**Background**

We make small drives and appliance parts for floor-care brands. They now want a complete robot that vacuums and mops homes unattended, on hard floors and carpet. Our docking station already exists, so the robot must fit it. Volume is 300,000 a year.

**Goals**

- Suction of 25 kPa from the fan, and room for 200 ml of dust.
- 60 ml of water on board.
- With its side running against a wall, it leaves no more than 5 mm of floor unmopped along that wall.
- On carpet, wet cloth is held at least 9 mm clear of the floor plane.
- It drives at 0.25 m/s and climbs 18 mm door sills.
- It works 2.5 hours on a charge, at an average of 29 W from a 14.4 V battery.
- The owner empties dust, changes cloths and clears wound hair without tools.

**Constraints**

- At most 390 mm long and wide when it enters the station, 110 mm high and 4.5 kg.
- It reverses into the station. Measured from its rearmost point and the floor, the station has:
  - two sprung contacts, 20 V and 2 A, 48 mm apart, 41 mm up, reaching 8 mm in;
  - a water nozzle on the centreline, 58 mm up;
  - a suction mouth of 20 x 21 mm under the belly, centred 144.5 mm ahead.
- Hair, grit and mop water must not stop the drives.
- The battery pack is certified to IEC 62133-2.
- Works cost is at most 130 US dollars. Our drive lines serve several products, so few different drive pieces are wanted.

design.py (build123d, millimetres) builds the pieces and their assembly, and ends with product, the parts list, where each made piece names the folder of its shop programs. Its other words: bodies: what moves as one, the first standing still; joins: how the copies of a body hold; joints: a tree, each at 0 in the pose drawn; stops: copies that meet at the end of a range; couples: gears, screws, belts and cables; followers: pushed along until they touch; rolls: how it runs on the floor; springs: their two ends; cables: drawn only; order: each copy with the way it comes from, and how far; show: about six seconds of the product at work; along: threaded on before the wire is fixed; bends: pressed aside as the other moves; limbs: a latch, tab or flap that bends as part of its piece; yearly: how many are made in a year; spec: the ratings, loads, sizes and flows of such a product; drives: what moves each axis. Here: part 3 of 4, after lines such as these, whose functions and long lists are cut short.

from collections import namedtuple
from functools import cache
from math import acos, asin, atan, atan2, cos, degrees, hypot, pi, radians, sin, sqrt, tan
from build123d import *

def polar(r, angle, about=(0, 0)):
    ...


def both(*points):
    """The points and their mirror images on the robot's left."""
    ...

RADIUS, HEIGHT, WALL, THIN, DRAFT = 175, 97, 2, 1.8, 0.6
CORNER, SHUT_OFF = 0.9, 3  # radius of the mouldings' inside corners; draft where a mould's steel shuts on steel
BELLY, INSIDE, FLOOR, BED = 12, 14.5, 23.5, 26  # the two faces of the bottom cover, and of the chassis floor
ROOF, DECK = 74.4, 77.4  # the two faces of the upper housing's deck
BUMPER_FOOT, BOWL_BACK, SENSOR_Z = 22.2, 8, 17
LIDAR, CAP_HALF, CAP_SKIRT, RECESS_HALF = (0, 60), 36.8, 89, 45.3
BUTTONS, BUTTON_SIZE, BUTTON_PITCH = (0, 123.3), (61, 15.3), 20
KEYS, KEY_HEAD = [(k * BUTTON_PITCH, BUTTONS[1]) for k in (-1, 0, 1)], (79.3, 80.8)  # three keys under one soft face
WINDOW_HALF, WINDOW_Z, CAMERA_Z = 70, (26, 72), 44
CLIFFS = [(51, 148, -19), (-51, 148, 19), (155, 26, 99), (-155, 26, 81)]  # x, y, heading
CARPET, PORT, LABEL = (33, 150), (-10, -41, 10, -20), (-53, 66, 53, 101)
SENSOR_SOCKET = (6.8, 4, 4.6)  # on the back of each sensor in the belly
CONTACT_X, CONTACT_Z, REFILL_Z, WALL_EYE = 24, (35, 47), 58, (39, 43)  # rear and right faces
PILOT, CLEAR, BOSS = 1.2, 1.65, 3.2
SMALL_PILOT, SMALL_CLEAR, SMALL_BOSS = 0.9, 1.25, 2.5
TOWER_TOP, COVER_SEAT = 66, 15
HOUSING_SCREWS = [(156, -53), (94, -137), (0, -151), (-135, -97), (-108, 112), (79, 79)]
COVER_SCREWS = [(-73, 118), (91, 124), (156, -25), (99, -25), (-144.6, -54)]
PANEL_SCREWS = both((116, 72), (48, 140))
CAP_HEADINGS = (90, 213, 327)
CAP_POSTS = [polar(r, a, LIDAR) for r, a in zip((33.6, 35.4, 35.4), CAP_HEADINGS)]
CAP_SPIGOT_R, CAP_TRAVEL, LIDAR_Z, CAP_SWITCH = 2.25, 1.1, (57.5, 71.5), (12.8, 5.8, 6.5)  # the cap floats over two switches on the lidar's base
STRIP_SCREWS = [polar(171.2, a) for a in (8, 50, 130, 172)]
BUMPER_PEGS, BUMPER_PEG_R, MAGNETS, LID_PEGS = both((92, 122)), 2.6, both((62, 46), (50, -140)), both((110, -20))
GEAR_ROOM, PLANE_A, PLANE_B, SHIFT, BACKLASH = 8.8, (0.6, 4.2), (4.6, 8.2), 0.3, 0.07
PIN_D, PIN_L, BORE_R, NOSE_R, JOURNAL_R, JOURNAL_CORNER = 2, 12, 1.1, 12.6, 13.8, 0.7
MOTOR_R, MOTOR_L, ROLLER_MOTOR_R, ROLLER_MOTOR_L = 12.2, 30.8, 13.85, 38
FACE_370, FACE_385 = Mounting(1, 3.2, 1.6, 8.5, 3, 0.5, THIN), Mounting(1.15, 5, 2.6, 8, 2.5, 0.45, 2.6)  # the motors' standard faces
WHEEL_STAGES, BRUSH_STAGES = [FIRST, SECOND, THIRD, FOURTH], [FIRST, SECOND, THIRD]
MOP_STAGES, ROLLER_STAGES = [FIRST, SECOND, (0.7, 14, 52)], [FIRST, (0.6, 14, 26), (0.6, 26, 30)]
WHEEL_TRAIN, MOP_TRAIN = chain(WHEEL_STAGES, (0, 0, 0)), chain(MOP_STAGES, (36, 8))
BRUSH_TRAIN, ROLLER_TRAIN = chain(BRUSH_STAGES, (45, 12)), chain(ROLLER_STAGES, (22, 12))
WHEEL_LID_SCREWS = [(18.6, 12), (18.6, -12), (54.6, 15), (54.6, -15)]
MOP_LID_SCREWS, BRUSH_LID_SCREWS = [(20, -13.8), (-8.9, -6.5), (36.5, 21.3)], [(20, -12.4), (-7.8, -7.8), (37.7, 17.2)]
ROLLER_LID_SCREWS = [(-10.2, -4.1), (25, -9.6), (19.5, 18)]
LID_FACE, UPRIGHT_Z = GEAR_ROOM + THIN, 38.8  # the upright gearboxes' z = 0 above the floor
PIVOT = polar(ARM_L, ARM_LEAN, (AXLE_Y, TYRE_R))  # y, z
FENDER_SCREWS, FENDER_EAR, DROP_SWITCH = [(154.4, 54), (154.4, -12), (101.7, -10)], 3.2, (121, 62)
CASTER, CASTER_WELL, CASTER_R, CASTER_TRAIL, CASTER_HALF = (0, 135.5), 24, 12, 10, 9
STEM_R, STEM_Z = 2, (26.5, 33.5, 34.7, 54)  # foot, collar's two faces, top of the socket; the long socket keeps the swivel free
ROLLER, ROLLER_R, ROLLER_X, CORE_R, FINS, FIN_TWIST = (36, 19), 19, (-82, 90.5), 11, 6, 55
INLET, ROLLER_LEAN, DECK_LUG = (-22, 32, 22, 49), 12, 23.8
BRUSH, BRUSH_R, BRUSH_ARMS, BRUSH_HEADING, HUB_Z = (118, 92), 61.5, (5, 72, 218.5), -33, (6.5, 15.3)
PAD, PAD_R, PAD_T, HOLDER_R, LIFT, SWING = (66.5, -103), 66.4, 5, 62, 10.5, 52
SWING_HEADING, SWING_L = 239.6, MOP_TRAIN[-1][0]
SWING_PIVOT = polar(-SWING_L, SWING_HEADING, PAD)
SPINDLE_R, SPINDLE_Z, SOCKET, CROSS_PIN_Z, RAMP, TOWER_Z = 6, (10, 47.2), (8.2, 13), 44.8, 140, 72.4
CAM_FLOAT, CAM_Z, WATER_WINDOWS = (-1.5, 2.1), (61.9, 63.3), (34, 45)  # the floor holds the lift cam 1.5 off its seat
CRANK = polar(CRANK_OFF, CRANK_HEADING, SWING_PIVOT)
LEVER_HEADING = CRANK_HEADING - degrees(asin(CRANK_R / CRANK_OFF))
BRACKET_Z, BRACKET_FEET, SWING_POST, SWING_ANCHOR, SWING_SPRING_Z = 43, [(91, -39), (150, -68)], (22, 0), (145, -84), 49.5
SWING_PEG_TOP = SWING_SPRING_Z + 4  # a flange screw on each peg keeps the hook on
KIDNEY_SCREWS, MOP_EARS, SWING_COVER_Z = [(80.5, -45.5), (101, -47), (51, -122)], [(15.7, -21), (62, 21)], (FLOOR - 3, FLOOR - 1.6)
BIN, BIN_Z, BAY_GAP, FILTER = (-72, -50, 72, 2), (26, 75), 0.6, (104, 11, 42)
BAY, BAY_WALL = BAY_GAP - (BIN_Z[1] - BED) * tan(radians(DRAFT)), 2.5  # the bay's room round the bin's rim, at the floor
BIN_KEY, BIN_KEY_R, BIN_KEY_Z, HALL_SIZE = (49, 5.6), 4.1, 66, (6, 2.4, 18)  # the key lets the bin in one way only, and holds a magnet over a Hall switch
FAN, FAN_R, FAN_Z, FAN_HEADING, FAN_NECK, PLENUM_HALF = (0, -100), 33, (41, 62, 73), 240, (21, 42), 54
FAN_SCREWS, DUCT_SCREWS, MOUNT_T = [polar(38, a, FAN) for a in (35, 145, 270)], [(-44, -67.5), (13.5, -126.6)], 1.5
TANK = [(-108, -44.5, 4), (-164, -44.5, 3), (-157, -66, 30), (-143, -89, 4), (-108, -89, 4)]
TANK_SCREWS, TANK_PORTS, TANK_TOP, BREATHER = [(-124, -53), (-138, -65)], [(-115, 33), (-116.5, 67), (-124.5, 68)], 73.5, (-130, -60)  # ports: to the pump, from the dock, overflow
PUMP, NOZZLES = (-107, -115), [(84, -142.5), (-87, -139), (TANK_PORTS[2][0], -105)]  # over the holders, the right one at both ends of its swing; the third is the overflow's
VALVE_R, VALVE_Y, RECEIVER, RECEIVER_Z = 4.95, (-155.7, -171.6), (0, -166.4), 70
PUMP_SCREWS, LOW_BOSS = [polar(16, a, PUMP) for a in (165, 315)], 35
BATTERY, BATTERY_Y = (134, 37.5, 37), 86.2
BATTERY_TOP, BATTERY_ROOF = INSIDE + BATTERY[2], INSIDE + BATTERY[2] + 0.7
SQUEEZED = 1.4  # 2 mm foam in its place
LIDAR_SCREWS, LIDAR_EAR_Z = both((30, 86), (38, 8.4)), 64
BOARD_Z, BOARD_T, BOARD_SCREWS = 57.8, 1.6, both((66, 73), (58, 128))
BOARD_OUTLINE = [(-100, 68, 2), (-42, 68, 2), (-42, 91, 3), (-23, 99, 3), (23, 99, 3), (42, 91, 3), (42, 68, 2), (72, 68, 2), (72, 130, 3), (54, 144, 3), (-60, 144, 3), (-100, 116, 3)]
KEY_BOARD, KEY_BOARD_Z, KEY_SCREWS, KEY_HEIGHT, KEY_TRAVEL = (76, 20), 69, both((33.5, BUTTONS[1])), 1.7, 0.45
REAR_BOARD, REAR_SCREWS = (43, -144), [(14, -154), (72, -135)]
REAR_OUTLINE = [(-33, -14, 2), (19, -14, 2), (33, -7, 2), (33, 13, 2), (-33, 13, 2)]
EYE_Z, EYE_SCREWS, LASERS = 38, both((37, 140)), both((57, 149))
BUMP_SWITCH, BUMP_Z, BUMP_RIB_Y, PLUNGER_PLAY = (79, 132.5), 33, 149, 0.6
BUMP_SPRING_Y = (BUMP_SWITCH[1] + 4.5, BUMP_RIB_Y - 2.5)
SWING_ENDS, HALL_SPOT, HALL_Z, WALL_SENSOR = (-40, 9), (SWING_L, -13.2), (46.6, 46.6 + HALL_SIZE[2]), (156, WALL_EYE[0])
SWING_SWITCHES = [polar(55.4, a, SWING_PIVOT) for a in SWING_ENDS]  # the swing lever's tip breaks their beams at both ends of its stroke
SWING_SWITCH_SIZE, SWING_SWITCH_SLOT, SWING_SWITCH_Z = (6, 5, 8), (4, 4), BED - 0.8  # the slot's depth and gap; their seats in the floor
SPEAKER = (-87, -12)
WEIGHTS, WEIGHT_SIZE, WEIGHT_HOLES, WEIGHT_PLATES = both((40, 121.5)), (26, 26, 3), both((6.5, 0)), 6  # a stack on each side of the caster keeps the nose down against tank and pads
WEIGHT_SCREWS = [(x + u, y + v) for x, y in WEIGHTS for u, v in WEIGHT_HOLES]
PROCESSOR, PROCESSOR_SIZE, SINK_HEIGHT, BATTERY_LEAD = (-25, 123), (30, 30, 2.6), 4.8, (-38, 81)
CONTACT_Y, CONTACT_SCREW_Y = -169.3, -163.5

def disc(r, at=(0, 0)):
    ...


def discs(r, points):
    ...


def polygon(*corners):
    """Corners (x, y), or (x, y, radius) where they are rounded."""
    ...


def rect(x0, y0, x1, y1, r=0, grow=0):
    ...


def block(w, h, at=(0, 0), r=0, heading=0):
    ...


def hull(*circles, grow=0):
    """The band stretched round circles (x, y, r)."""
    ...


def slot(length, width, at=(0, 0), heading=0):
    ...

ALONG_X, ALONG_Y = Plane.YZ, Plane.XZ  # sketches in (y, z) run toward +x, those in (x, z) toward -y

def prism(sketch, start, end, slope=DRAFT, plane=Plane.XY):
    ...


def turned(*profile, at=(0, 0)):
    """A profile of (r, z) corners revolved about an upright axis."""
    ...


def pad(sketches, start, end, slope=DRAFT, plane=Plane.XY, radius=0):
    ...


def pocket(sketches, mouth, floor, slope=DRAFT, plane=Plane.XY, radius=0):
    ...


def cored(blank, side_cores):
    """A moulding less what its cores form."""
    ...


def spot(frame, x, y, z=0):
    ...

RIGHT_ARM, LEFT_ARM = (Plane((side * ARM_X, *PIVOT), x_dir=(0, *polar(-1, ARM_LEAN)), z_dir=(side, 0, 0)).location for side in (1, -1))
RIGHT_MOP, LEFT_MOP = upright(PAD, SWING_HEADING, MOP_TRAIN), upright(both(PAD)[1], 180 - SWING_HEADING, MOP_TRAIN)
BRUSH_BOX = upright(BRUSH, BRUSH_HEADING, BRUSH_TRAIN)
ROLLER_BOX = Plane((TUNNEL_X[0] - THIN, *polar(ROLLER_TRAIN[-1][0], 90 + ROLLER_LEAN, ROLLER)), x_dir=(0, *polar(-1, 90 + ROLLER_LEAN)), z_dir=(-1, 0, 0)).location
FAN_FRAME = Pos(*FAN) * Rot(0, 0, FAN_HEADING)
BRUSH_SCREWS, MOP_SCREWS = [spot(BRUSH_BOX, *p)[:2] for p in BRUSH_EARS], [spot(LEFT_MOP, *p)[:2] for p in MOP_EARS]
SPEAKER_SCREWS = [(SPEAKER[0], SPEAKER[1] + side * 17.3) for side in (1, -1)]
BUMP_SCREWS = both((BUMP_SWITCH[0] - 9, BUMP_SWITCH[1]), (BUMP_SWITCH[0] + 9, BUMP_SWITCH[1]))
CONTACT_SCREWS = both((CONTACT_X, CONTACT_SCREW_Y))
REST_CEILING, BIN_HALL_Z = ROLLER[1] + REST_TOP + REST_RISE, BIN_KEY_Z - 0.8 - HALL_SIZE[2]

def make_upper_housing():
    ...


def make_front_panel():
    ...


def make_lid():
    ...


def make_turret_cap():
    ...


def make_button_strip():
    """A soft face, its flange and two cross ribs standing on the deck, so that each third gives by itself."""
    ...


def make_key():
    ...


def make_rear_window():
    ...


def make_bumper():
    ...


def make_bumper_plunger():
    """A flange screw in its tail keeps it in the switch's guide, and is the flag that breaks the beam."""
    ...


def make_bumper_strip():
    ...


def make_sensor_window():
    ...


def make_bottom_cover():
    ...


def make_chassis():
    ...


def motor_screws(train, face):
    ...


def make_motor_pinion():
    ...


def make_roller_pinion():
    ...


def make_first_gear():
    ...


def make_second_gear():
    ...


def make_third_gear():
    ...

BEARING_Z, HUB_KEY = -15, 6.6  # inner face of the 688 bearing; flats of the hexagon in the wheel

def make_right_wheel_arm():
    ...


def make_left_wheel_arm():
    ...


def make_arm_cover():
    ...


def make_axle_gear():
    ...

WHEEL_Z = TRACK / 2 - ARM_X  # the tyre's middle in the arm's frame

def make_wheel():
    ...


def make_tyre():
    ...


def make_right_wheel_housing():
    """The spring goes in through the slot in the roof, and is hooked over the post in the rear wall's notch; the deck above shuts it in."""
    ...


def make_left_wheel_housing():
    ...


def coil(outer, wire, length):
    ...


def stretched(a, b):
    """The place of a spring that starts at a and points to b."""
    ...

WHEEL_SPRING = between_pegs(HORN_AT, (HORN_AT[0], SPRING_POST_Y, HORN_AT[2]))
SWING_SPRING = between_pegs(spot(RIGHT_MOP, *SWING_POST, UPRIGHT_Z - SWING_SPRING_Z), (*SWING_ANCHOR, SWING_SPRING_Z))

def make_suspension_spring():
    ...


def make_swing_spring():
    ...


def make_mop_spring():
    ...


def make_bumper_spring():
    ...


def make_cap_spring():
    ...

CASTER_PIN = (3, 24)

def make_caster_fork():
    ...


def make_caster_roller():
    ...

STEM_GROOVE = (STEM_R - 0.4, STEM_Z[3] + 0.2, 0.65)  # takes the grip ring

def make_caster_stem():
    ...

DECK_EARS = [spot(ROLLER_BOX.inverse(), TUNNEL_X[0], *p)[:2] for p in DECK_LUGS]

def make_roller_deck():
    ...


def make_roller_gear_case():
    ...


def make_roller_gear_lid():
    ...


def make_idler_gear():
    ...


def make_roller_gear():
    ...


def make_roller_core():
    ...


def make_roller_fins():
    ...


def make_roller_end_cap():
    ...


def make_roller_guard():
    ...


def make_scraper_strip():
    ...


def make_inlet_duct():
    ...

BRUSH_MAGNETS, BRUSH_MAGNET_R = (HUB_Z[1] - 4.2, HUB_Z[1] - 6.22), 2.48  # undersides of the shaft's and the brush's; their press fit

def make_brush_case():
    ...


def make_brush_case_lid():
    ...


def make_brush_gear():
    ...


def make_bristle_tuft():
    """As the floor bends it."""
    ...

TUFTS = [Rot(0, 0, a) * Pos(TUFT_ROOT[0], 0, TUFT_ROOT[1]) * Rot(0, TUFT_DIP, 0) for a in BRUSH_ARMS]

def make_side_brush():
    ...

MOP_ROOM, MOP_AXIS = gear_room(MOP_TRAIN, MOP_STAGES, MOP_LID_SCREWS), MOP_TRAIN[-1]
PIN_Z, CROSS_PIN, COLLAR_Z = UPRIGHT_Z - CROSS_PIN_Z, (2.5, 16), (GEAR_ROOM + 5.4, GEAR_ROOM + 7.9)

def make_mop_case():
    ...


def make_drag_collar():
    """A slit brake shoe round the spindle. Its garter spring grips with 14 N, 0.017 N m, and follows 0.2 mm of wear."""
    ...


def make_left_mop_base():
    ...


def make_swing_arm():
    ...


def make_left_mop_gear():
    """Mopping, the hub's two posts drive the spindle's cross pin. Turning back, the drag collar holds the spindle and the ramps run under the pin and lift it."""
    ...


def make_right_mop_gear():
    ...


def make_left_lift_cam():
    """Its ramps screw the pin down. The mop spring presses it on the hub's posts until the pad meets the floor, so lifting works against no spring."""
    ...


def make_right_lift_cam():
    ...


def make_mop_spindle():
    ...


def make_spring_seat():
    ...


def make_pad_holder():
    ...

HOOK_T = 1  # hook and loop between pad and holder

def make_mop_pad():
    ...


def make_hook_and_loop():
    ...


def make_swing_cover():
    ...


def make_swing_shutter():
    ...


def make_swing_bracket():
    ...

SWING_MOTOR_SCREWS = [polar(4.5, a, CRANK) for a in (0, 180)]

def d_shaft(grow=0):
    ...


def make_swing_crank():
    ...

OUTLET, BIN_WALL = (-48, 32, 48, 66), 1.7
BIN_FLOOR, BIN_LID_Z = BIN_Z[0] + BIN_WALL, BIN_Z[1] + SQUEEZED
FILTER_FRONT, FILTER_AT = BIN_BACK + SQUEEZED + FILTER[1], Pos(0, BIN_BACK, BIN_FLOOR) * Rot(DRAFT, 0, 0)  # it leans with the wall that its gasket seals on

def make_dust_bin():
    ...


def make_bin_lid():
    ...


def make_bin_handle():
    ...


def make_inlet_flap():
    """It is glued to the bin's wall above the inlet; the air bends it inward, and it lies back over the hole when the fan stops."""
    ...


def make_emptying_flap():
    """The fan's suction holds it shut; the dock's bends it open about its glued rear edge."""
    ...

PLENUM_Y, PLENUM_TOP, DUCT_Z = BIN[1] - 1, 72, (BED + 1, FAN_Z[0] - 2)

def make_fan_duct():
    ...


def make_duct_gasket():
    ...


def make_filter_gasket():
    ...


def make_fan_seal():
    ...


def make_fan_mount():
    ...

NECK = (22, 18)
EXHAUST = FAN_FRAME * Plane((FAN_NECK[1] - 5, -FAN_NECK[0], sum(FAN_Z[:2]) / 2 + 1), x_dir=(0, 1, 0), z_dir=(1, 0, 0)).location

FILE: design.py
@cache
def make_exhaust_duct():
    neck = lambda g: block(NECK[0] + 2 * g, NECK[1] + 2 * g, r=2 + g)
    with BuildPart() as part:
        pad(neck(1.55), 5, 0)
        pad(neck(1.55), 5, 39, -4)
        pocket(neck(0.05), 5, 0, -DRAFT)
        pocket(neck(0.05), 5, 39, -4)
    return part.part


@cache
def make_exhaust_foam():
    with BuildPart() as part:
        pad(block(NECK[0] + 5, NECK[1] + 5, r=4.4), 0, 8, 0)
    return part.part


def tank_outline(inset=0):
    return offset(polygon(*TANK), -inset, mode=Mode.PRIVATE) if inset else polygon(*TANK)


@cache
def water_tank_blank():
    with BuildPart() as part:
        pad(tank_outline(), BED + THIN, TANK_TOP, radius=CORNER + 1.6)
        pocket(tank_outline(1.6), BED + THIN, TANK_TOP - 1.6, radius=CORNER)
        pocket(disc(0.6, BREATHER), TANK_TOP, TANK_TOP - 1.6, 0)
    return part.part


def water_tank_cores():
    return [(prism(disc(2.55, port), 85, 140, 0, ALONG_Y), "-Y") for port in TANK_PORTS]


@cache
def make_water_tank():
    return cored(water_tank_blank(), water_tank_cores())


@cache
def make_tank_base():
    with BuildPart() as part:
        pad(tank_outline(), BED, BED + THIN, 0)
        pad(tank_outline(1.7) - tank_outline(2.7), BED + THIN, BED + THIN + 1.5, 0)
        pad(discs(3, TANK_SCREWS), BED + THIN, BED + 10)
        pocket(discs(PILOT, TANK_SCREWS), BED, BED + 8.4)
    return part.part


# ---------------------------------------------------------------- electrics


def board(sketch, holes):
    with BuildPart() as part:
        pad(sketch, 0, BOARD_T, 0)
        pocket(discs(1.35, holes), 0, BOARD_T, 0)
    return part.part


def shifted(points, origin):
    return [(x - origin[0], y - origin[1]) for x, y in points]


def corners(size, r=2):
    return [(sx * size[0] / 2, sy * size[1] / 2, r) for sx, sy in ((-1, -1), (1, -1), (1, 1), (-1, 1))]


def make_main_board():
    return board(polygon(*BOARD_OUTLINE), BOARD_SCREWS)


def make_key_board():
    return board(polygon(*corners(KEY_BOARD)), shifted(KEY_SCREWS, BUTTONS))


def make_rear_board():
    return board(polygon(*REAR_OUTLINE), shifted(REAR_SCREWS, REAR_BOARD))


@cache
def make_battery_cushion():
    with BuildPart() as part:
        pad(block(56, 25, r=2), 0, 1, 0)
    return part.part


@cache
def make_heat_sink():
    width, base, fins = PROCESSOR_SIZE[0] - 2, 1.6, 8
    pitch = (width - 1.2) / (fins - 1)
    with BuildPart() as part:
        pad(rect(-width / 2, 0, width / 2, base), -width / 2, width / 2, 0, ALONG_X)
        pad([block(1.2, SINK_HEIGHT, ((k - (fins - 1) / 2) * pitch, SINK_HEIGHT / 2)) for k in range(fins)], -width / 2, width / 2, 0, ALONG_X)
    return part.part


@cache
def make_sensor_bracket():
    plate = polygon((-64.5, 141.5, 2), (-42, 141.5), (-42, 135.5, 2), (-32, 135.5, 2), (-32, 143), (32, 143), (32, 135.5, 2), (42, 135.5, 2), (42, 141.5), (64.5, 141.5, 2), (64.5, 151.5, 2), (54, 155.5), (24, 162.5), (-24, 162.5), (-54, 155.5), (-64.5, 151.5, 2))
    with BuildPart() as part:
        pad(plate, EYE_Z, EYE_Z + WALL, 0)
        pad([rect(-23.6, 146.4, 23.6, 160) - rect(-22.1, 147.9, 22.1, 161)] + [rect(x - 6.1, y - 6.1, x + 6.1, y + 2) - rect(x - 4.6, y - 4.6, x + 4.6, y + 3) for x, y in LASERS], EYE_Z + WALL, EYE_Z + 8)
        pocket(discs(CLEAR, EYE_SCREWS), EYE_Z, EYE_Z + WALL, 0)
    return part.part


CONTACT = (0.5, 12, 2)  # strip, width, bend radius
CONTACT_FOOT, CONTACT_TOP = CONTACT_SCREW_Y + 3.5 - CONTACT_Y, CONTACT_Z[1] - CONTACT_Z[0] + 3


@cache
def make_charging_contact():
    (t, width, r), foot, top = CONTACT, CONTACT_FOOT, CONTACT_TOP
    with BuildPart() as part:
        pad(polygon((foot, 0), (foot, t), (t, t, r), (t, top), (0, top), (0, 0, r + t)), -width / 2, width / 2, 0, ALONG_X)
        pocket(disc(SMALL_CLEAR, (0, CONTACT_SCREW_Y - CONTACT_Y)), 0, t, 0)
    return part.part


@cache
def make_weight_plate():
    with BuildPart() as part:
        pad(block(*WEIGHT_SIZE[:2], r=3), 0, WEIGHT_SIZE[2], 0)
        pocket(discs(1.75, WEIGHT_HOLES), 0, WEIGHT_SIZE[2], 0)
    return part.part


# ---------------------------------------------------------------- bought parts


def lathed(*profile):
    with BuildPart() as part:
        add(turned(*profile))
    return part.part


@cache
def pan_screw(d, length, head, height, tip=0.8):
    with BuildPart() as part:
        add(turned((0, -length), (d * (0.5 - tip / 2), -length), (d / 2, tip * d - length), (d / 2, 0), (head / 2, 0), (head / 2, height * 0.55), (head / 3, height), (0, height)))
        pocket([block(d * 0.95, d * 0.25), block(d * 0.25, d * 0.95)], height, height * 0.4, 0)
    return part.part


@cache
def make_flange_screw():
    with BuildPart() as part:
        add(pan_screw(2.2, 6.5, 4.2, 1.8))
        pad(disc(3.25), 0, 0.5, 0)
    return part.part


@cache
def dowel(d, length):
    return lathed((0, 0), (d * 0.4, 0), (d / 2, d / 10), (d / 2, length - d / 10), (d * 0.4, length), (0, length))


@cache
def ring(inner, outer, height):
    return coil(outer, (outer - inner) / 2, height)


def bearing(bore, outer, split):
    """Inner and outer ring of a ball bearing 5 wide."""
    return ring(bore, split, 5), ring(split + 0.2, outer, 5)


def magnet(d):
    return lathed((0, 0), (d / 2, 0), (d / 2, 2), (0, 2))


def make_garter_spring():
    with BuildPart() as part:
        Torus(SPINDLE_R + 1.6, 0.7)
    return part.part


def make_grip_ring():
    with BuildPart() as part:
        Torus(STEM_R + 0.1, 0.25, major_angle=300)
    return part.part


def motor_can(r, length, face, encoder=False):
    with BuildPart() as part:
        add(turned((0, 0), (r, 0, 0.8), (r, -length), (0, -length)))
        pad(disc(face.boss_r), 0, face.boss_height, 0)
        if encoder:
            pad(disc(10), -length, -length - 6, 0)
        pocket(disc(r - 2.2), -5, 3 - length, 0)
        pocket(disc(face.shaft_r + 0.03), face.boss_height, -length, 0)
        pocket(discs(face.thread / 2, both((face.screw_r, 0))), 0, -4.2, 0)
    return part.part


def armature(r, length, face):
    with BuildPart() as part:
        pad(disc(face.shaft_r), 0.5 - length, face.plate + PLANE_A[1] + 2, 0)
        pad(disc(r - 2.6), -5.2, 3.2 - length, 0)
    return part.part


def make_swing_motor():
    with BuildPart() as part:
        pad(block(12, 10), 0, -9, 0)
        pad(disc(6) & block(12, 10), -9, -28, 0)
        pad(disc(2), 0, 0.7, 0)
        pocket(disc(1.53), 1, -4, 0)
        pocket(discs(0.8, both((4.5, 0))), 0, -2.6, 0)
    return part.part


def make_swing_motor_shaft():
    with BuildPart() as part:
        pad(disc(1.5), -4, 2, 0)
        pad(d_shaft(), 2, 10, 0)
    return part.part


def make_lidar_base():
    seats = [block(CAP_SWITCH[0] + 0.4, CAP_SWITCH[1] + 0.4, p, 0, a + 90) for p, a in zip(CAP_POSTS[1:], CAP_HEADINGS[1:])]
    with BuildPart() as part:
        pad(hull((*LIDAR, 33), (0, 21, 13)) + disc(3.5, CAP_POSTS[0]), *LIDAR_Z, 0)
        pad(seats, LIDAR_Z[0], LIDAR_Z[1] - CAP_SWITCH[2], 0)
        pocket(seats, LIDAR_Z[1], LIDAR_Z[1] - CAP_SWITCH[2], 0)
        pad([hull((x, y, 3.4), (x * 0.3, y + (LIDAR[1] - y) * 0.4, 7)) for x, y in LIDAR_SCREWS], LIDAR_EAR_Z, LIDAR_EAR_Z + WALL, 0)
        pocket(disc(10.1, LIDAR), LIDAR_Z[1], 66, 0)
        pocket(discs(CLEAR, LIDAR_SCREWS), LIDAR_EAR_Z, 73, 0)
    return part.part


def make_lidar_head():
    with BuildPart() as part:
        add(turned((0, 66), (10, 66), (10, 73), (29, 73), (29, 93.6, 1.5), (0, 93.6)))
        pocket([disc(3.4, (-9, 85.5)), disc(2.4, (10, 85.5))], -30, -24, 0, ALONG_Y)
    return part.part


def make_cap_switch():
    with BuildPart() as part:
        pad(block(*CAP_SWITCH[:2], r=0.5), 0, -CAP_SWITCH[2], 0)
        pocket(disc(1.25), 0, -3 - CAP_TRAVEL, 0)
    return part.part


def make_cap_switch_plunger():
    return lathed((0, -3), (1.2, -3), (1.2, CAP_TRAVEL), (0, CAP_TRAVEL))


def make_fan():
    low, top, motor = FAN_Z
    off, end = FAN_NECK
    mouth = lambda g: block(NECK[0] + 2 * g, NECK[1] + 2 * g, (-off, (low + top) / 2 + 1), 2 + g)
    with BuildPart() as part:
        pad(disc(FAN_R), low, top, 0)
        pad(disc(20), top, motor, 0)
        pad(mouth(0), 0, end, 0, ALONG_X)
        ears = [spot(FAN_FRAME.inverse(), *p)[:2] for p in FAN_SCREWS]
        pad([hull((x, y, 4.2), (x * 0.7, y * 0.7, 7)) for x, y in ears], low, low + WALL, 0)
        pocket(disc(FAN_R - 1.5), low + 1.5, top - 1.5, 0)
        pocket(mouth(-1.4), 0, end, 0, ALONG_X)
        pocket([disc(14), *discs(CLEAR, ears)], low, low + WALL, 0)
        pocket(disc(1.53), top - 1.5, motor - 2, 0)
    return part.part


def make_fan_impeller():
    low, top, motor = FAN_Z
    with BuildPart() as part:
        pad(disc(25), top - 5, top - 3.5, 0)
        pad([block(15, 1, polar(17, a), 0, a + 35) for a in range(0, 360, 40)], top - 5, low + 3, 0)
        pad(disc(1.5), top - 3.5, motor - 2, 0)
    return part.part


def make_pump():
    with BuildPart() as part:
        pad(disc(11), BED + 1, BED + 16, 0)
        pad(disc(6) & block(12, 10), BED + 16, BED + 42, 0)
        pad(hull(*((*p, 3.2) for p in shifted(PUMP_SCREWS, PUMP)), (0, 0, 8)), LOW_BOSS, LOW_BOSS + WALL, 0)
        pad(disc(1.7, (TANK_PORTS[0][0] - PUMP[0], TANK_PORTS[0][1])), 0, -13, 0, ALONG_Y)
        pad(discs(1.5, [(0, -8.5), (7.5, 4.5)]), BED + 16, BED + 21, 0)
        pocket(discs(CLEAR, shifted(PUMP_SCREWS, PUMP)), LOW_BOSS, LOW_BOSS + WALL, 0)
    return part.part


def make_hose_barb():
    return lathed((0.8, -2), (2.5, -2), (2.5, 0.6), (3.2, 0.6), (3.2, 1.6), (1.3, 1.6), (1.3, 4), (1.6, 4), (1.2, 6), (0.8, 6))


def make_overflow_valve():
    return lathed((0.8, -3.4), (2.5, -3.4), (2.5, 0.6), (3.2, 0.6), (3.2, 1.6), (1.3, 1.6), (1.3, 4), (1.6, 4), (1.2, 6), (0.8, 6))


def make_refill_valve():
    length = VALVE_Y[0] - VALVE_Y[1]
    with BuildPart() as part:
        add(turned((0, 0), (VALVE_R, 0), (VALVE_R, length), (3, length), (1.2, length - 3), (0, length - 3)))
        pad(disc(1.3, (0, 5.3)), 0, -8, 0, ALONG_X)
        pad(disc(1.6, (0, 5.3)), -8, -10, 11, ALONG_X)
    return part.part


def box_part(w, d, h, r=1):
    with BuildPart() as part:
        pad(block(w, d, r=r), 0, h, 0)
    return part.part


def make_filter():
    w, d, h = FILTER
    with BuildPart() as part:
        pad(block(w, d, r=1), h, 0, 0, radius=CORNER)
        for side in (1, -1):
            pocket([polygon((x - 1.8, side * d / 2), (x + 1.8, side * d / 2), (x, -side * (d / 2 - 2))) for x in range(-47 + side, 48, 4)], 3, h - 3, 0)
    return part.part


def belly_sensor(face, eyes):
    with BuildPart() as part:
        pad(face, SENSOR_Z, FLOOR, 0)
        pocket(eyes, SENSOR_Z, SENSOR_Z + 1, 0)
        pad(block(*SENSOR_SOCKET[:2]), FLOOR, FLOOR + SENSOR_SOCKET[2], 0)  # stands up through the floor, and takes its lead's plug from inside
        pocket(block(SENSOR_SOCKET[0] - 1.4, SENSOR_SOCKET[1] - 1.4), FLOOR + SENSOR_SOCKET[2], FLOOR + 1, 0)
    return part.part


def make_bin_seal():
    with BuildPart() as part:
        pad(rect(*BIN, 5, 0.15) - rect(*BIN, 5, -1.85), BIN_LID_Z, BIN_LID_Z - 2, 0)
    return part.part


def make_bay_seal():
    with BuildPart() as part:
        pad(rect(*OUTLET, 3, 2.6) - rect(*OUTLET, 3, 0.6), 2, 0, 0)
        fillet(part.edges().group_by(Axis.Z)[0], 0.9)  # the bin slides on its round back
    return part.part


def make_camera():
    with BuildPart() as part:
        pad(rect(-22, 148, 22, 161, 1), EYE_Z + WALL, 56, 0)
        pad(disc(3.6, (0, CAMERA_Z)), -161, -165, 0, ALONG_Y)
    return part.part


def make_bumper_switch():
    with BuildPart() as part:
        pad(block(11, 9, r=1), BED, BUMP_Z + 5, 0)
        pad(slot(23.5, 5.5), BED, BED + 1.6, 0)
        pocket(discs(SMALL_CLEAR, both((9, 0))), BED, BED + 1.6, 0)
        pocket(disc(2.25, (0, BUMP_Z)), -4.5, 0, 0, ALONG_Y)
        pocket(rect(-3.6, -5, 3.6, PLUNGER_PLAY), BUMP_Z + 5, BUMP_Z - 3.6, 0)  # the beam crosses this slot
    return part.part


def make_swing_switch():
    """It lies on its side, with the slot open toward the swing's pivot."""
    (length, width, height), (depth, gap) = SWING_SWITCH_SIZE, SWING_SWITCH_SLOT
    with BuildPart() as part:
        pad(block(length, width, r=0.5), 0, height, 0)
        pocket(block(2 * depth, 2 * width, (-length / 2, 0)), (height - gap) / 2, (height + gap) / 2, 0)  # the beam crosses this slot
    return part.part


def make_speaker():
    with BuildPart() as part:
        pad(block(20, 30, r=4), 0, 6, 0)
        pad(disc(7), 6, 10, 0)
        pad(slot(40, 5.4, heading=90), 0, 1.6, 0)
        pocket(discs(SMALL_CLEAR, shifted(SPEAKER_SCREWS, SPEAKER)), 0, 1.6, 0)
    return part.part


# ---------------------------------------------------------------- assembly

UP, DOWN, SIDES = [0, 0, 1], [0, 0, -1], ("right", "left")
GEARBOXES = {  # frame, gear centres, stages, lid screws, the body that carries it
    "right wheel": (RIGHT_ARM, WHEEL_TRAIN, WHEEL_STAGES, WHEEL_LID_SCREWS, "right arm"),
    "left wheel": (LEFT_ARM, WHEEL_TRAIN, WHEEL_STAGES, WHEEL_LID_SCREWS, "left arm"),
    "right pad": (RIGHT_MOP, MOP_TRAIN, MOP_STAGES, MOP_LID_SCREWS, "swing arm"),
    "left pad": (LEFT_MOP, MOP_TRAIN, MOP_STAGES, MOP_LID_SCREWS, "frame"),
    "side brush": (BRUSH_BOX, BRUSH_TRAIN, BRUSH_STAGES, BRUSH_LID_SCREWS, "frame"),
    "roller": (ROLLER_BOX, ROLLER_TRAIN, ROLLER_STAGES, ROLLER_LID_SCREWS, "deck"),
}
BOXES = list(GEARBOXES)
WHEELS, MOPS, SMALL_DRIVES = BOXES[:2], BOXES[2:4], BOXES[:5]


def gear(box, k, z=0):
    """The place of a gearbox's k-th shaft, turned so that its teeth mesh."""
    frame, train, stages = GEARBOXES[box][:3]
    angles = [0]
    for (m, a, b), p, q in zip(stages[::-1], train[-2::-1], train[::-1]):
        line = degrees(atan2(q[1] - p[1], q[0] - p[0]))
        angles.insert(0, (line - (angles[0] - line - 180 + 180 / b) * b / a) % (360 / a))
    return frame * Pos(*train[k], z) * Rot(0, 0, angles[k])


def motor_place(box, face=FACE_370):
    frame, train = GEARBOXES[box][:2]
    return frame * Pos(0, 0, -face.plate) * Rot(0, 0, degrees(atan2(train[1][1], train[1][0])) + 90)


def from_above(points, z):
    return [Pos(x, y, z) for x, y in points]


def from_below(points, z):
    return [Pos(x, y, z) * Rot(180, 0, 0) for x, y in points]


FASTENERS = {  # each kind, by what it holds
    "Screw": {
        "housing": from_below(HOUSING_SCREWS, TOWER_TOP - WALL), "cover": from_below(COVER_SCREWS, COVER_SEAT),
        "wheel housings": from_above(both(*FENDER_SCREWS), PIVOT[1] + FENDER_EAR), "lidar": from_above(LIDAR_SCREWS, LIDAR_EAR_Z + WALL),
        "fan": from_above(FAN_SCREWS, FAN_Z[0] + WALL), "tank": from_below(TANK_SCREWS, FLOOR), "pump": from_above(PUMP_SCREWS, LOW_BOSS + WALL),
        "bracket": from_above(BRACKET_FEET, LOW_BOSS + WALL), "left mop": from_below(MOP_SCREWS, FLOOR), "sensors": from_above(EYE_SCREWS, EYE_Z + WALL),
        "brush case": from_above(BRUSH_SCREWS, UPRIGHT_Z + THIN),
        **{box: [gear(box, -1, BEARING_Z - 8.4) * Rot(180, 0, 0)] for box in WHEELS},
    },
    "Small screw": {
        **{box: [frame * Pos(*p, LID_FACE) for p in screws] for box, (frame, _, _, screws, _) in GEARBOXES.items()},
        "gear case": [ROLLER_BOX * Pos(*p) for p in DECK_EARS], "panel": from_below(PANEL_SCREWS, ROOF - 4),
        "key board": from_below(KEY_SCREWS, KEY_BOARD_Z), "main board": from_above(BOARD_SCREWS, BOARD_Z + BOARD_T), "rear board": from_above(REAR_SCREWS, LOW_BOSS + BOARD_T),
        "strip": from_below(STRIP_SCREWS, BUMPER_FOOT - THIN), "swing cover": from_below(KIDNEY_SCREWS, SWING_COVER_Z[1]), "duct": from_below(DUCT_SCREWS, FLOOR),
        "switches": from_above(BUMP_SCREWS, BED + 1.6), "speaker": from_above(SPEAKER_SCREWS, BED + 1.6), "contacts": from_above(CONTACT_SCREWS, CONTACT_Z[0] - 2 + CONTACT[0]),
    },
    "Flange screw": {
        "cap": from_below(CAP_POSTS, ROOF), "swing arm": from_above([spot(RIGHT_MOP, *SWING_POST)[:2]], SWING_PEG_TOP), "swing anchor": from_above([SWING_ANCHOR], SWING_PEG_TOP),
        **{f"{side} plunger": [Pos(*p, BUMP_Z) * Rot(90, 0, 0)] for side, p in zip(SIDES, both(BUMP_SWITCH))},
    },
    "Weight screw": {"weight": from_above(WEIGHT_SCREWS, BED + WEIGHT_PLATES * WEIGHT_SIZE[2])},
    "Motor screw": {box: [frame * Pos(*p) for p in motor_screws(train, FACE_370)] for box, (frame, train, *_) in GEARBOXES.items() if box in SMALL_DRIVES},
    "Roller motor screw": {"roller": [ROLLER_BOX * Pos(*p) for p in motor_screws(ROLLER_TRAIN, FACE_385)]},
    "Swing motor screw": {"swing motor": from_below(SWING_MOTOR_SCREWS, BRACKET_Z)},
    "Gear pin": {box: [frame * Pos(*p, (GEAR_ROOM - PIN_L) / 2) for p in train[1:-1]] for box, (frame, train, *_) in GEARBOXES.items()},
}


def places(kind):
    return [place for group in FASTENERS[kind].values() for place in group]


def names(kind, group):
    owners = [key for key, some in FASTENERS[kind].items() for place in some]
    return [f"{kind}-{k + 1}" for k, key in enumerate(owners) if key == group]


def copies(piece, *numbers):
    return [f"{piece}-{k}" for k in (numbers if len(numbers) > 1 else range(1, numbers[0] + 1))]


def axis_of(place, sign=1):
    return [round(sign * v, 6) for v in place.z_axis.direction]


PADS = [Pos(*spot(frame, *MOP_AXIS)[:2]) * Rot(0, 0, heading) for frame, heading in ((RIGHT_MOP, SWING_HEADING), (LEFT_MOP, 180 - SWING_HEADING))]
ROLLER_AT, CASTER_AXLE = Pos(0, *ROLLER), (0, CASTER[1] - CASTER_TRAIL, CASTER_R)
CRANK_AT = Pos(*CRANK) * Rot(0, 0, LEVER_HEADING - 90)
SWING_MOTOR_AT = Pos(*CRANK, BRACKET_Z + WALL) * Rot(180, 0, 0)
FORWARD, REARWARD = Rot(-90, 0, 0), Rot(90, 0, 0)
MOP_SPRING_Z, PLUG_TOP = CAM_Z[1] + 2, BATTERY_TOP + 4
HALLS = [*(frame * Pos(*HALL_SPOT, UPRIGHT_Z - HALL_Z[1]) for frame in (RIGHT_MOP, LEFT_MOP)), Pos(BIN_KEY[0], BIN[3] + BAY + BAY_WALL, BED) * Rot(DRAFT, 0, 0) * Pos(0, HALL_SIZE[1] / 2, BIN_HALL_Z - BED)]
CAP_SWITCHES = [Pos(*p, LIDAR_Z[1]) * Rot(0, 0, a + 90) for p, a in zip(CAP_POSTS[1:], CAP_HEADINGS[1:])]
BARBS = [Pos(x, TANK[-1][1] + 0.6 + (z - BED - THIN - 3.2) * tan(radians(DRAFT)), z) * REARWARD for x, z in TANK_PORTS]

if __name__ == "__main__":
    assembly = Compound(children=[
        Location() * make_chassis(),  # Chassis-1
        Location() * make_bottom_cover(),  # Bottom cover-1
        Location() * make_upper_housing(),  # Upper housing-1
        Location() * make_front_panel(),  # Front panel-1
        Location() * make_lid(),  # Lid-1
        Location() * make_turret_cap(),  # Turret cap-1
        *[Pos(*p, DECK) * make_cap_spring() for p in CAP_POSTS],  # Cap spring
        *[place * make_cap_switch() for place in CAP_SWITCHES],  # Cap switch
        *[place * make_cap_switch_plunger() for place in CAP_SWITCHES],  # Cap switch plunger
        Pos(*BUTTONS) * make_button_strip(),  # Button strip-1

        *[Pos(*p) * make_key() for p in KEYS],  # Key
        Location() * make_rear_window(),  # Rear window-1
        Location() * make_bumper(),  # Bumper-1
        Location() * make_bumper_strip(),  # Bumper strip-1
        Location() * make_sensor_window(),  # Sensor window-1
        *[Pos(*p, z) * magnet(6) for z in (DECK - 2.1, DECK + 0.2) for p in MAGNETS],  # Lid magnet
        *[Pos(*p) * make_bumper_switch() for p in both(BUMP_SWITCH)],  # Bumper switch
        *[Pos(*p, BUMP_Z) * FORWARD * make_bumper_plunger() for p in both(BUMP_SWITCH)],  # Bumper plunger
        *[Pos(x, BUMP_SPRING_Y[0], BUMP_Z) * FORWARD * make_bumper_spring() for x, y in both(BUMP_SWITCH)],  # Bumper spring
        *[motor_place(box) * motor_can(MOTOR_R, MOTOR_L, FACE_370, True) for box in WHEELS],  # Wheel motor
        *[motor_place(box) * armature(MOTOR_R, MOTOR_L, FACE_370) for box in WHEELS],  # Wheel motor rotor
        *[motor_place(box) * motor_can(MOTOR_R, MOTOR_L, FACE_370) for box in BOXES[2:5]],  # Motor
        *[motor_place(box) * armature(MOTOR_R, MOTOR_L, FACE_370) for box in BOXES[2:5]],  # Motor rotor
        motor_place("roller", FACE_385) * motor_can(ROLLER_MOTOR_R, ROLLER_MOTOR_L, FACE_385),  # Roller motor-1
        motor_place("roller", FACE_385) * armature(ROLLER_MOTOR_R, ROLLER_MOTOR_L, FACE_385),  # Roller motor rotor-1
        *[gear(box, 0) * make_motor_pinion() for box in SMALL_DRIVES],  # Motor pinion
        gear("roller", 0) * make_roller_pinion(),  # Roller pinion-1
        *[gear(box, 1) * make_first_gear() for box in BOXES],  # First gear
        *[gear(box, 2) * make_second_gear() for box in SMALL_DRIVES],  # Second gear
        *[gear(box, 3) * make_third_gear() for box in WHEELS],  # Third gear
        *[gear(box, 4) * make_axle_gear() for box in WHEELS],  # Axle gear
        RIGHT_ARM * make_right_wheel_arm(),  # Right wheel arm-1
        LEFT_ARM * make_left_wheel_arm(),  # Left wheel arm-1
        *[frame * make_arm_cover() for frame in (RIGHT_ARM, LEFT_ARM)],  # Arm cover
        *[gear(box, -1, z) * bearing(8, 16, 10.6)[0] for box, z in zip([*WHEELS, "roller"], (BEARING_Z, BEARING_Z, PLANE_A[1] - 5))],  # Axle bearing inner ring
        *[gear(box, -1, z) * bearing(8, 16, 10.6)[1] for box, z in zip([*WHEELS, "roller"], (BEARING_Z, BEARING_Z, PLANE_A[1] - 5))],  # Axle bearing outer ring
        *[gear(box, -1, WHEEL_Z) * make_wheel() for box in WHEELS],  # Wheel
        *[gear(box, -1, WHEEL_Z) * make_tyre() for box in WHEELS],  # Tyre
        Location() * make_right_wheel_housing(),  # Right wheel housing-1
        Location() * make_left_wheel_housing(),  # Left wheel housing-1
        *[stretched(a, b) * make_suspension_spring() for a, b in zip(both(WHEEL_SPRING[0]), both(WHEEL_SPRING[1]))],  # Suspension spring
        Pos(*CASTER) * make_caster_fork(),  # Caster fork-1
        Pos(*CASTER) * make_caster_stem(),  # Caster stem-1
        Pos(*CASTER, STEM_GROOVE[1] + 0.25) * make_grip_ring(),  # Grip ring-1
        Pos(CASTER_AXLE) * Rot(0, 90, 0) * make_caster_roller(),  # Caster roller-1
        Pos(CASTER_AXLE) * Rot(0, 90, 0) * Pos(0, 0, -CASTER_PIN[1] / 2) * dowel(*CASTER_PIN),  # Caster pin-1
        Location() * make_roller_deck(),  # Roller deck-1
        ROLLER_BOX * make_roller_gear_case(),  # Roller gear case-1
        ROLLER_BOX * make_roller_gear_lid(),  # Roller gear lid-1
        gear("roller", 2) * make_idler_gear(),  # Idler gear-1
        gear("roller", 3) * make_roller_gear(),  # Roller gear-1
        ROLLER_AT * Rot(90 + ROLLER_LEAN, 0, 0) * make_roller_core(),  # Roller core-1
        ROLLER_AT * Pos(sum(ROLLER_X) / 2, 0, 0) * ALONG_X.location * make_roller_fins(),  # Roller fins-1
        ROLLER_AT * Pos(ROLLER_X[1], 0, 0) * ALONG_X.location * make_roller_end_cap(),  # Roller end cap-1
        ROLLER_AT * Pos(ROLLER_X[1] - 5, 0, 0) * ALONG_X.location * bearing(10, 19, 12.9)[0],  # Roller bearing inner ring-1
        ROLLER_AT * Pos(ROLLER_X[1] - 5, 0, 0) * ALONG_X.location * bearing(10, 19, 12.9)[1],  # Roller bearing outer ring-1
        Location() * make_roller_guard(),  # Roller guard-1
        Location() * make_scraper_strip(),  # Scraper strip-1
        Location() * make_inlet_duct(),  # Inlet duct-1
        BRUSH_BOX * make_brush_case(),  # Brush case-1
        BRUSH_BOX * make_brush_case_lid(),  # Brush case lid-1
        gear("side brush", 3) * make_brush_gear(),  # Brush gear-1
        Pos(*BRUSH) * make_side_brush(),  # Side brush-1
        *[Pos(*BRUSH) * place * make_bristle_tuft() for place in TUFTS],  # Bristle tuft
        *[Pos(*BRUSH, z) * magnet(5) for z in BRUSH_MAGNETS],  # Brush magnet
        *[frame * make_mop_case() for frame in (RIGHT_MOP, LEFT_MOP)],  # Mop case
        RIGHT_MOP * make_swing_arm(),  # Swing arm-1
        LEFT_MOP * make_left_mop_base(),  # Left mop base-1
        gear("right pad", 3) * make_right_mop_gear(),  # Right mop gear-1
        gear("left pad", 3) * make_left_mop_gear(),  # Left mop gear-1
        gear("right pad", 3) * make_right_lift_cam(),  # Right lift cam-1
        gear("left pad", 3) * make_left_lift_cam(),  # Left lift cam-1
        *[gear(box, 3, z) * bearing(17, 26, 19.9)[0] for box in MOPS for z in (-5, GEAR_ROOM)],  # Mop bearing inner ring
        *[gear(box, 3, z) * bearing(17, 26, 19.9)[1] for box in MOPS for z in (-5, GEAR_ROOM)],  # Mop bearing outer ring
        *[gear(box, 3, COLLAR_Z[0]) * make_drag_collar() for box in MOPS],  # Drag collar
        *[gear(box, 3, COLLAR_Z[1] - 0.9) * make_garter_spring() for box in MOPS],  # Garter spring
        *[place * Pos(0, 0, SPINDLE_Z[0]) * make_mop_spindle() for place in PADS],  # Mop spindle
        *[place * Pos(-CROSS_PIN[1] / 2, 0, CROSS_PIN_Z) * Rot(0, 90, 0) * dowel(*CROSS_PIN) for place in PADS],  # Cross pin
        *[place * Pos(0, 0, SPINDLE_Z[1]) * magnet(6) for place in PADS],  # Lift magnet
        *[place * Pos(0, 0, CAM_Z[1]) * make_spring_seat() for place in PADS],  # Spring seat
        *[place * Pos(0, 0, MOP_SPRING_Z) * make_mop_spring() for place in PADS],  # Mop spring
        *[place * make_pad_holder() for place in PADS],  # Pad holder
        *[place * Pos(0, 0, SPINDLE_Z[0] + SOCKET[1] - 2.02) * magnet(5) for place in PADS],  # Pad magnet
        *[place * Pos(0, 0, PAD_T - HOOK_T) * make_hook_and_loop() for place in PADS],  # Hook and loop
        *[place * make_mop_pad() for place in PADS],  # Mop pad
        Location() * make_swing_cover(),  # Swing cover-1
        Pos(*SWING_PIVOT, SWING_COVER_Z[1] + 0.2) * Rot(0, 0, SWING_HEADING) * make_swing_shutter(),  # Swing shutter-1
        Location() * make_swing_bracket(),  # Swing bracket-1
        CRANK_AT * make_swing_crank(),  # Swing crank-1
        SWING_MOTOR_AT * make_swing_motor(),  # Swing motor-1
        SWING_MOTOR_AT * Rot(0, 0, 90 - LEVER_HEADING) * make_swing_motor_shaft(),  # Swing motor shaft-1
        stretched(*SWING_SPRING) * make_swing_spring(),  # Swing spring-1
        Location() * make_dust_bin(),  # Dust bin-1
        Location() * make_bin_lid(),  # Bin lid-1
        Location() * make_bin_handle(),  # Bin handle-1
        Pos(*BIN_KEY, BIN_KEY_Z + BIN_WALL) * magnet(5),  # Bin magnet-1
        Location() * make_inlet_flap(),  # Inlet flap-1
        Pos(0, 0, BIN_Z[0]) * make_emptying_flap(),  # Emptying flap-1
        Location() * make_bin_seal(),  # Bin seal-1
        FILTER_AT * Pos(0, SQUEEZED + FILTER[1] / 2, 0) * make_filter(),  # Filter-1
        Location() * make_fan_duct(),  # Fan duct-1
        Pos(0, PLENUM_Y, DUCT_Z[0]) * Rot(DRAFT, 0, 0) * Pos(0, 2, -DUCT_Z[0]) * ALONG_Y.location * make_bay_seal(),  # Bay seal-1
        FILTER_AT * Pos(0, SQUEEZED, -BIN_FLOOR) * ALONG_Y.location * make_filter_gasket(),  # Filter gasket-1
        Pos(0, 0, BED) * make_duct_gasket(),  # Duct gasket-1
        Pos(*FAN, DUCT_Z[1]) * make_fan_seal(),  # Fan seal-1
        *[Pos(*p, FAN_Z[0] - MOUNT_T) * make_fan_mount() for p in FAN_SCREWS],  # Fan mount
        FAN_FRAME * make_fan(),  # Fan-1
        FAN_FRAME * make_fan_impeller(),  # Fan impeller-1
        EXHAUST * make_exhaust_duct(),  # Exhaust duct-1
        EXHAUST * Pos(0, 0, 31) * make_exhaust_foam(),  # Exhaust foam-1
        Location() * make_water_tank(),  # Water tank-1
        Location() * make_tank_base(),  # Tank base-1
        *[place * make_hose_barb() for place in BARBS[:2]],  # Hose barb
        BARBS[2] * make_overflow_valve(),  # Overflow valve-1
        Pos(TANK_PORTS[2][0], TANK[-1][1], BED + THIN) * Rot(-DRAFT, 0, 0) * Pos(0, -1.5, 2) * box_part(8, 3, 32),  # Level sensor-1
        Pos(*BREATHER, TANK_TOP) * lathed((0, 0), (4, 0), (4, 0.3), (0, 0.3)),  # Vent patch-1
        Pos(*PUMP) * make_pump(),  # Water pump-1
        Pos(0, VALVE_Y[0], REFILL_Z) * REARWARD * make_refill_valve(),  # Refill valve-1
        Pos(0, BATTERY_Y, INSIDE) * box_part(*BATTERY, 2),  # Battery-1
        Pos(0, BATTERY_Y, BATTERY_ROOF - 1) * make_battery_cushion(),  # Battery cushion-1
        Pos(*BATTERY_LEAD, BATTERY_TOP) * box_part(6.8, 13.8, PLUG_TOP - BATTERY_TOP, 1.5),  # Battery plug-1
        Pos(0, 0, BOARD_Z) * make_main_board(),  # Main board-1
        Pos(*PROCESSOR, BOARD_Z + BOARD_T) * box_part(*PROCESSOR_SIZE),  # Processor module-1
        Pos(*PROCESSOR, BOARD_Z + BOARD_T + PROCESSOR_SIZE[2]) * make_heat_sink(),  # Heat sink-1
        Pos(*BUTTONS, KEY_BOARD_Z) * make_key_board(),  # Key board-1
        Pos(*REAR_BOARD, LOW_BOSS) * make_rear_board(),  # Rear board-1
        Location() * make_lidar_base(),  # Lidar base-1
        Pos(*LIDAR) * make_lidar_head(),  # Lidar head-1
        Location() * make_sensor_bracket(),  # Sensor bracket-1
        Location() * make_camera(),  # Camera-1
        *[Pos(*p, EYE_Z + WALL) * box_part(9, 9, 16) for p in LASERS],  # Line laser
        *[Pos(x, y) * Rot(0, 0, heading) * belly_sensor(slot(17, 8), discs(1.6, [(-5, 0), (0, 0), (5, 0)])) for x, y, heading in CLIFFS],  # Cliff sensor
        Pos(*CARPET) * belly_sensor(disc(6.5), disc(4.5)),  # Carpet sensor-1
        Pos(*WALL_SENSOR, BED) * box_part(7, 18, 22),  # Wall sensor-1
        Pos(*RECEIVER, RECEIVER_Z) * box_part(16, 5.6, 6),  # Dock receiver-1
        *[Pos(*p, BED) * box_part(6, 5, 5.6, 0.5) for p in both(DROP_SWITCH)],  # Optical switch
        *[Pos(*p, SWING_SWITCH_Z) * Rot(0, 0, a) * make_swing_switch() for p, a in zip(SWING_SWITCHES, SWING_ENDS)],  # Swing switch
        *[place * box_part(*HALL_SIZE, 0.5) for place in HALLS],  # Hall switch
        Pos(*SPEAKER, BED) * make_speaker(),  # Speaker-1
        *[Pos(x, CONTACT_Y, CONTACT_Z[0] - 2) * make_charging_contact() for x, y in CONTACT_SCREWS],  # Charging contact
        *[Pos(*p, BED + k * WEIGHT_SIZE[2]) * make_weight_plate() for k in range(WEIGHT_PLATES) for p in WEIGHTS],  # Weight plate
        *[place * dowel(PIN_D, PIN_L) for place in places("Gear pin")],  # Gear pin
        *[place * pan_screw(2.9, 9.5, 5.5, 2.4) for place in places("Screw")],  # Screw
        *[place * pan_screw(2.2, 6.5, 4.2, 1.8) for place in places("Small screw")],  # Small screw
        *[place * make_flange_screw() for place in places("Flange screw")],  # Flange screw
        *[place * pan_screw(2.9, 25, 5.5, 2.4) for place in places("Weight screw")],  # Weight screw
        *[place * pan_screw(3, 5, 5.6, 2.4, 0.15) for place in places("Motor screw")],  # Motor screw
        *[place * pan_screw(2.5, 6, 5, 2.1, 0.15) for place in places("Roller motor screw")],  # Roller motor screw
        *[place * pan_screw(1.6, 4, 3.2, 1.3, 0.15) for place in places("Swing motor screw")],  # Swing motor screw
    ])


# ---------------------------------------------------------------- product

GRAPHITE, BLACK, GREY, WHITE = "#3a3a3c plastic", "#1d1d1f plastic", "#2c2c2e plastic", "#ecebe4 plastic"


def made(material, finish, *pieces, **more):
    return {name: {"folder": name.lower().replace(" ", "_"), "material": material, "finish": finish, **more} for name in pieces}


def bought(title, finish, grams=None, **more):
    return {"bought": title, "finish": finish, **({"grams": grams} if grams else {}), **more}


def face_threads(r, d, pitch, depth):
    return [{"male": False, "d": d, "pitch": pitch, "from": [x, 0, 0], "to": [x, 0, -depth]} for x in (r, -r)]


THREADS_370 = face_threads(FACE_370.screw_r, FACE_370.thread, FACE_370.pitch, 4.2)
WHEEL_MOTOR = "370 brushed DC motor 12 V 6 mN m 5400 rpm, knurled shaft, suppression capacitors, magnetic encoder"
PLAIN_MOTOR = "370 brushed DC motor 12 V 7 mN m 5400 rpm, knurled shaft, suppression capacitors"
ROLLER_MOTOR = "385 brushed DC motor 14.4 V 12 mN m 7700 rpm, knurled shaft, suppression capacitors"
SWING_MOTOR, MICROSWITCH = "N20 gear motor 12 V 298:1 0.15 N m with encoder", "subminiature snap-action micro switch 30 V 0.1 A, 0.7 N"
BLOWER, SCANNER = "brushless fan motor 14.4 V 60 W with driver, centrifugal impeller and scroll, 25 kPa", "360 degree triangulation lidar 5 V 2 W with belt motor and encoder"
PIECES = {
    **made("PC-ABS", GRAPHITE, "Front panel", "Lid", "Turret cap", "Bumper"),
    **made("ABS", GRAPHITE, "Upper housing"),
    **made("ABS", GREY, "Chassis", "Bottom cover", "Bumper strip", "Roller deck", "Roller guard", "Roller core", "Pad holder", "Swing shutter"),
    **made("ABS", BLACK, "Right wheel housing", "Left wheel housing", "Wheel", "Swing cover", "Fan duct", "Exhaust duct", "Sensor bracket"),
    **made("PA6-GF30", BLACK, "Right wheel arm", "Left wheel arm", "Arm cover", "Mop case", "Swing arm", "Left mop base", "Swing bracket", "Brush case", "Brush case lid", "Roller gear case", "Roller gear lid", "Axle gear"),
    **made("PA6", BLACK, "Caster fork", "Side brush"),
    **made("acetal (POM)", BLACK, "Caster roller", "Roller end cap"),
    **made("PA6", WHITE, "Motor pinion", "Roller pinion", "Second gear", "Idler gear"),  # nylon meshes with acetal in every stage
    **made("acetal (POM)", WHITE, "First gear", "Third gear", "Roller gear", "Brush gear", "Right mop gear", "Left mop gear", "Right lift cam", "Left lift cam", "Spring seat", "Swing crank", "Bumper plunger", "Key"),
    **made("acetal (POM)", WHITE, "Drag collar", flexible=True),
    **made("PC", "#0e0e10 plastic", "Sensor window"),
    **made("PC", GREY, "Rear window"),
    **made("silicone", "#2c2c2e rubber", "Button strip"),
    **made("ABS", "clear", "Dust bin", "Bin lid", "Bin handle", "Water tank", "Tank base"),
    **made("TPE", "#242426 rubber", "Tyre", "Inlet duct"),
    **made("TPE", "#4c4e52 rubber", "Roller fins"),
    **made("rubber NBR", "#9a9a9c rubber", "Scraper strip"),
    **made("rubber EPDM", "black rubber", "Emptying flap", "Inlet flap", "Fan mount"),
    **made("foam", "dark grey foam", "Filter gasket", "Duct gasket", "Fan seal", "Battery cushion", "Exhaust foam"),  # closed cells, but open ones in the exhaust
    **made("fabric", "#4a4a4c fabric", "Hook and loop"),
    **made("felt", "#e2e2e2 felt", "Mop pad"),  # microfibre pile
    **made("spring steel", "steel", "Suspension spring", "Swing spring", "Mop spring", "Bumper spring", "Cap spring"),
    **made("stainless steel 430", "stainless steel", "Mop spindle"),
    **made("cold-heading steel C10C", "zinc steel", "Caster stem"),
    **made("steel DC01", "zinc steel", "Weight plate"),
    **made("phosphor bronze", "nickel", "Charging contact"),
    **made("aluminium 6063-T6", "black anodised aluminium", "Heat sink"),
    **made("FR4", "#1c5a34 plastic", "Main board", "Key board", "Rear board"),
    "Wheel motor": bought(WHEEL_MOTOR, "zinc steel", 38, threads=THREADS_370), "Wheel motor rotor": bought(WHEEL_MOTOR, "copper", 18),
    "Motor": bought(PLAIN_MOTOR, "zinc steel", 34, threads=THREADS_370), "Motor rotor": bought(PLAIN_MOTOR, "copper", 18),
    "Roller motor": bought(ROLLER_MOTOR, "zinc steel", 52, threads=face_threads(FACE_385.screw_r, FACE_385.thread, FACE_385.pitch, 4.2)), "Roller motor rotor": bought(ROLLER_MOTOR, "copper", 30),
    "Swing motor": bought(SWING_MOTOR, "brass", 12, threads=face_threads(4.5, 1.6, 0.35, 2.6)), "Swing motor shaft": bought(SWING_MOTOR, "steel", 1),
    "Fan": bought(BLOWER, BLACK, 150), "Fan impeller": bought(BLOWER, WHITE, 35),
    "Lidar base": bought(SCANNER, BLACK, 110), "Lidar head": bought(SCANNER, "#0e0e10 plastic", 55),
    "Cap switch": bought(MICROSWITCH, BLACK, 0.5), "Cap switch plunger": bought(MICROSWITCH, WHITE, 0.02),
    "Bumper switch": bought("slotted optical switch 3.3 V with plunger guide", BLACK, 2), "Swing switch": bought("slotted optical switch 3.3 V, 4 mm gap", BLACK, 0.4),
    "Battery": bought("lithium-ion battery pack 4S2P 18650 14.4 V 5.2 Ah with protection board, thermistor and blade socket", "#2a62b8 plastic", 400),
    "Water pump": bought("two-channel peristaltic pump 5 V 0.8 W", WHITE, 30), "Refill valve": bought("refill check valve with elbow barb", "grey plastic", 2),
    "Overflow valve": bought("duckbill relief valve 0.05 bar with barb for 2 x 3 mm tube", WHITE, 0.3), "Level sensor": bought("self-adhesive capacitive water level sensor 3.3 V", BLACK, 1),
    "Hose barb": bought("ABS hose barb for 2 x 3 mm tube", WHITE, 0.2), "Filter": bought("pleated E11 filter 104 x 42 x 11", "white paper", 14),
    "Bristle tuft": bought("nylon bristle tuft", "#8c8c90 plastic", 0.2, material="PA6", flexible=True),
    "Bin seal": bought("silicone sponge cord 2 x 2, joined to a ring", "grey foam", 1, material="foam"), "Vent patch": bought("self-adhesive PTFE vent membrane 8", WHITE, 0.1),
    "Bay seal": bought("silicone sponge D cord 2 x 2, joined to a ring", "grey foam", 0.5, material="foam"),
    "Battery plug": bought("3-pole blade plug 15 A for the pack's socket", BLACK, 2),
    "Camera": bought("MIPI camera module with fill light and flex cable 5 V", BLACK, 14), "Line laser": bought("infrared line laser module 3.3 V 0.1 W", BLACK, 3),
    "Cliff sensor": bought("infrared cliff sensor 3.3 V with 3-pole socket", "#8d9094 plastic", 2), "Carpet sensor": bought("ultrasonic carpet sensor 3.3 V with 3-pole socket", "#c9c8b4 plastic", 4),
    "Wall sensor": bought("infrared wall distance sensor 3.3 V", "#0e0e10 plastic", 4), "Dock receiver": bought("infrared beacon receiver 3.3 V", BLACK, 1),
    "Optical switch": bought("reflective optical switch 3.3 V", BLACK, 0.4), "Hall switch": bought("Hall switch 3.3 V", BLACK, 0.4),
    "Processor module": bought("quad-core processor module 5 V 2.5 W with memory and Wi-Fi, shielded", "tin", 8),
    "Speaker": bought("speaker 8 ohm 2 W", BLACK, 12),
    "Lid magnet": {"bought": "MAGNET 6x2"}, "Lift magnet": {"bought": "MAGNET 6x2"}, "Pad magnet": {"bought": "MAGNET 5x2"}, "Bin magnet": {"bought": "MAGNET 5x2"}, "Brush magnet": {"bought": "MAGNET 5x2"},
    "Garter spring": bought("garter spring 1.4 for a 14 mm seat, 2.2 N, stainless", "stainless steel", 0.2, material="stainless spring steel 301", flexible=True),
    "Grip ring": bought("round wire snap ring 0.5 for a 4 mm caster stem", "steel", 0.02, material="spring steel", flexible=True),
    **{f"{name} bearing {side} ring": {"bought": f"BEARING {size}"} for name, size in (("Axle", 688), ("Mop", 6803), ("Roller", 6800)) for side in ("inner", "outer")},
    "Gear pin": {"bought": "ISO2338 2x12"}, "Cross pin": bought("grooved pin ISO 8742 2.5 x 16 stainless", "stainless steel", 0.6), "Caster pin": bought("grooved pin ISO 8741 3 x 24 stainless", "stainless steel", 1.3),
    "Screw": {"bought": "TAPPING 2.9x9.5"}, "Small screw": {"bought": "TAPPING 2.2x6.5"}, "Weight screw": {"bought": "TAPPING 2.9x25"},
    "Flange screw": bought("flange head tapping screw 2.2 x 6.5, flange 6.5", "zinc steel", 0.4, material="steel", threads=[{"male": True, "d": 2.2, "pitch": -0.8, "from": [0, 0, 0], "to": [0, 0, -6.5]}]),
    "Motor screw": {"bought": "ISO7045 M3x5"}, "Roller motor screw": {"bought": "ISO7045 M2.5x6"}, "Swing motor screw": {"bought": "ISO7045 M1.6x4"},  # all three with a locking patch
}

# Each gearbox's motor, its shafts' gears from the motor on, and its two halves
MOTORS = dict(zip(BOXES, [*copies("Wheel motor", 2), *copies("Motor", 3), "Roller motor-1"]))
ROTORS = {box: name.replace("-", " rotor-") for box, name in MOTORS.items()}
LATER_GEARS = [["Second gear-1", "Third gear-1", "Axle gear-1"], ["Second gear-2", "Third gear-2", "Axle gear-2"], ["Second gear-3", "Right mop gear-1"],
               ["Second gear-4", "Left mop gear-1"], ["Second gear-5", "Brush gear-1"], ["Idler gear-1", "Roller gear-1"]]
GEARS = {box: [first, second, *later] for box, first, second, later in zip(BOXES, [*copies("Motor pinion", 5), "Roller pinion-1"], copies("First gear", 6), LATER_GEARS)}
MOTOR_SCREWS = {box: "Motor screw" if box in SMALL_DRIVES else "Roller motor screw" for box in BOXES}
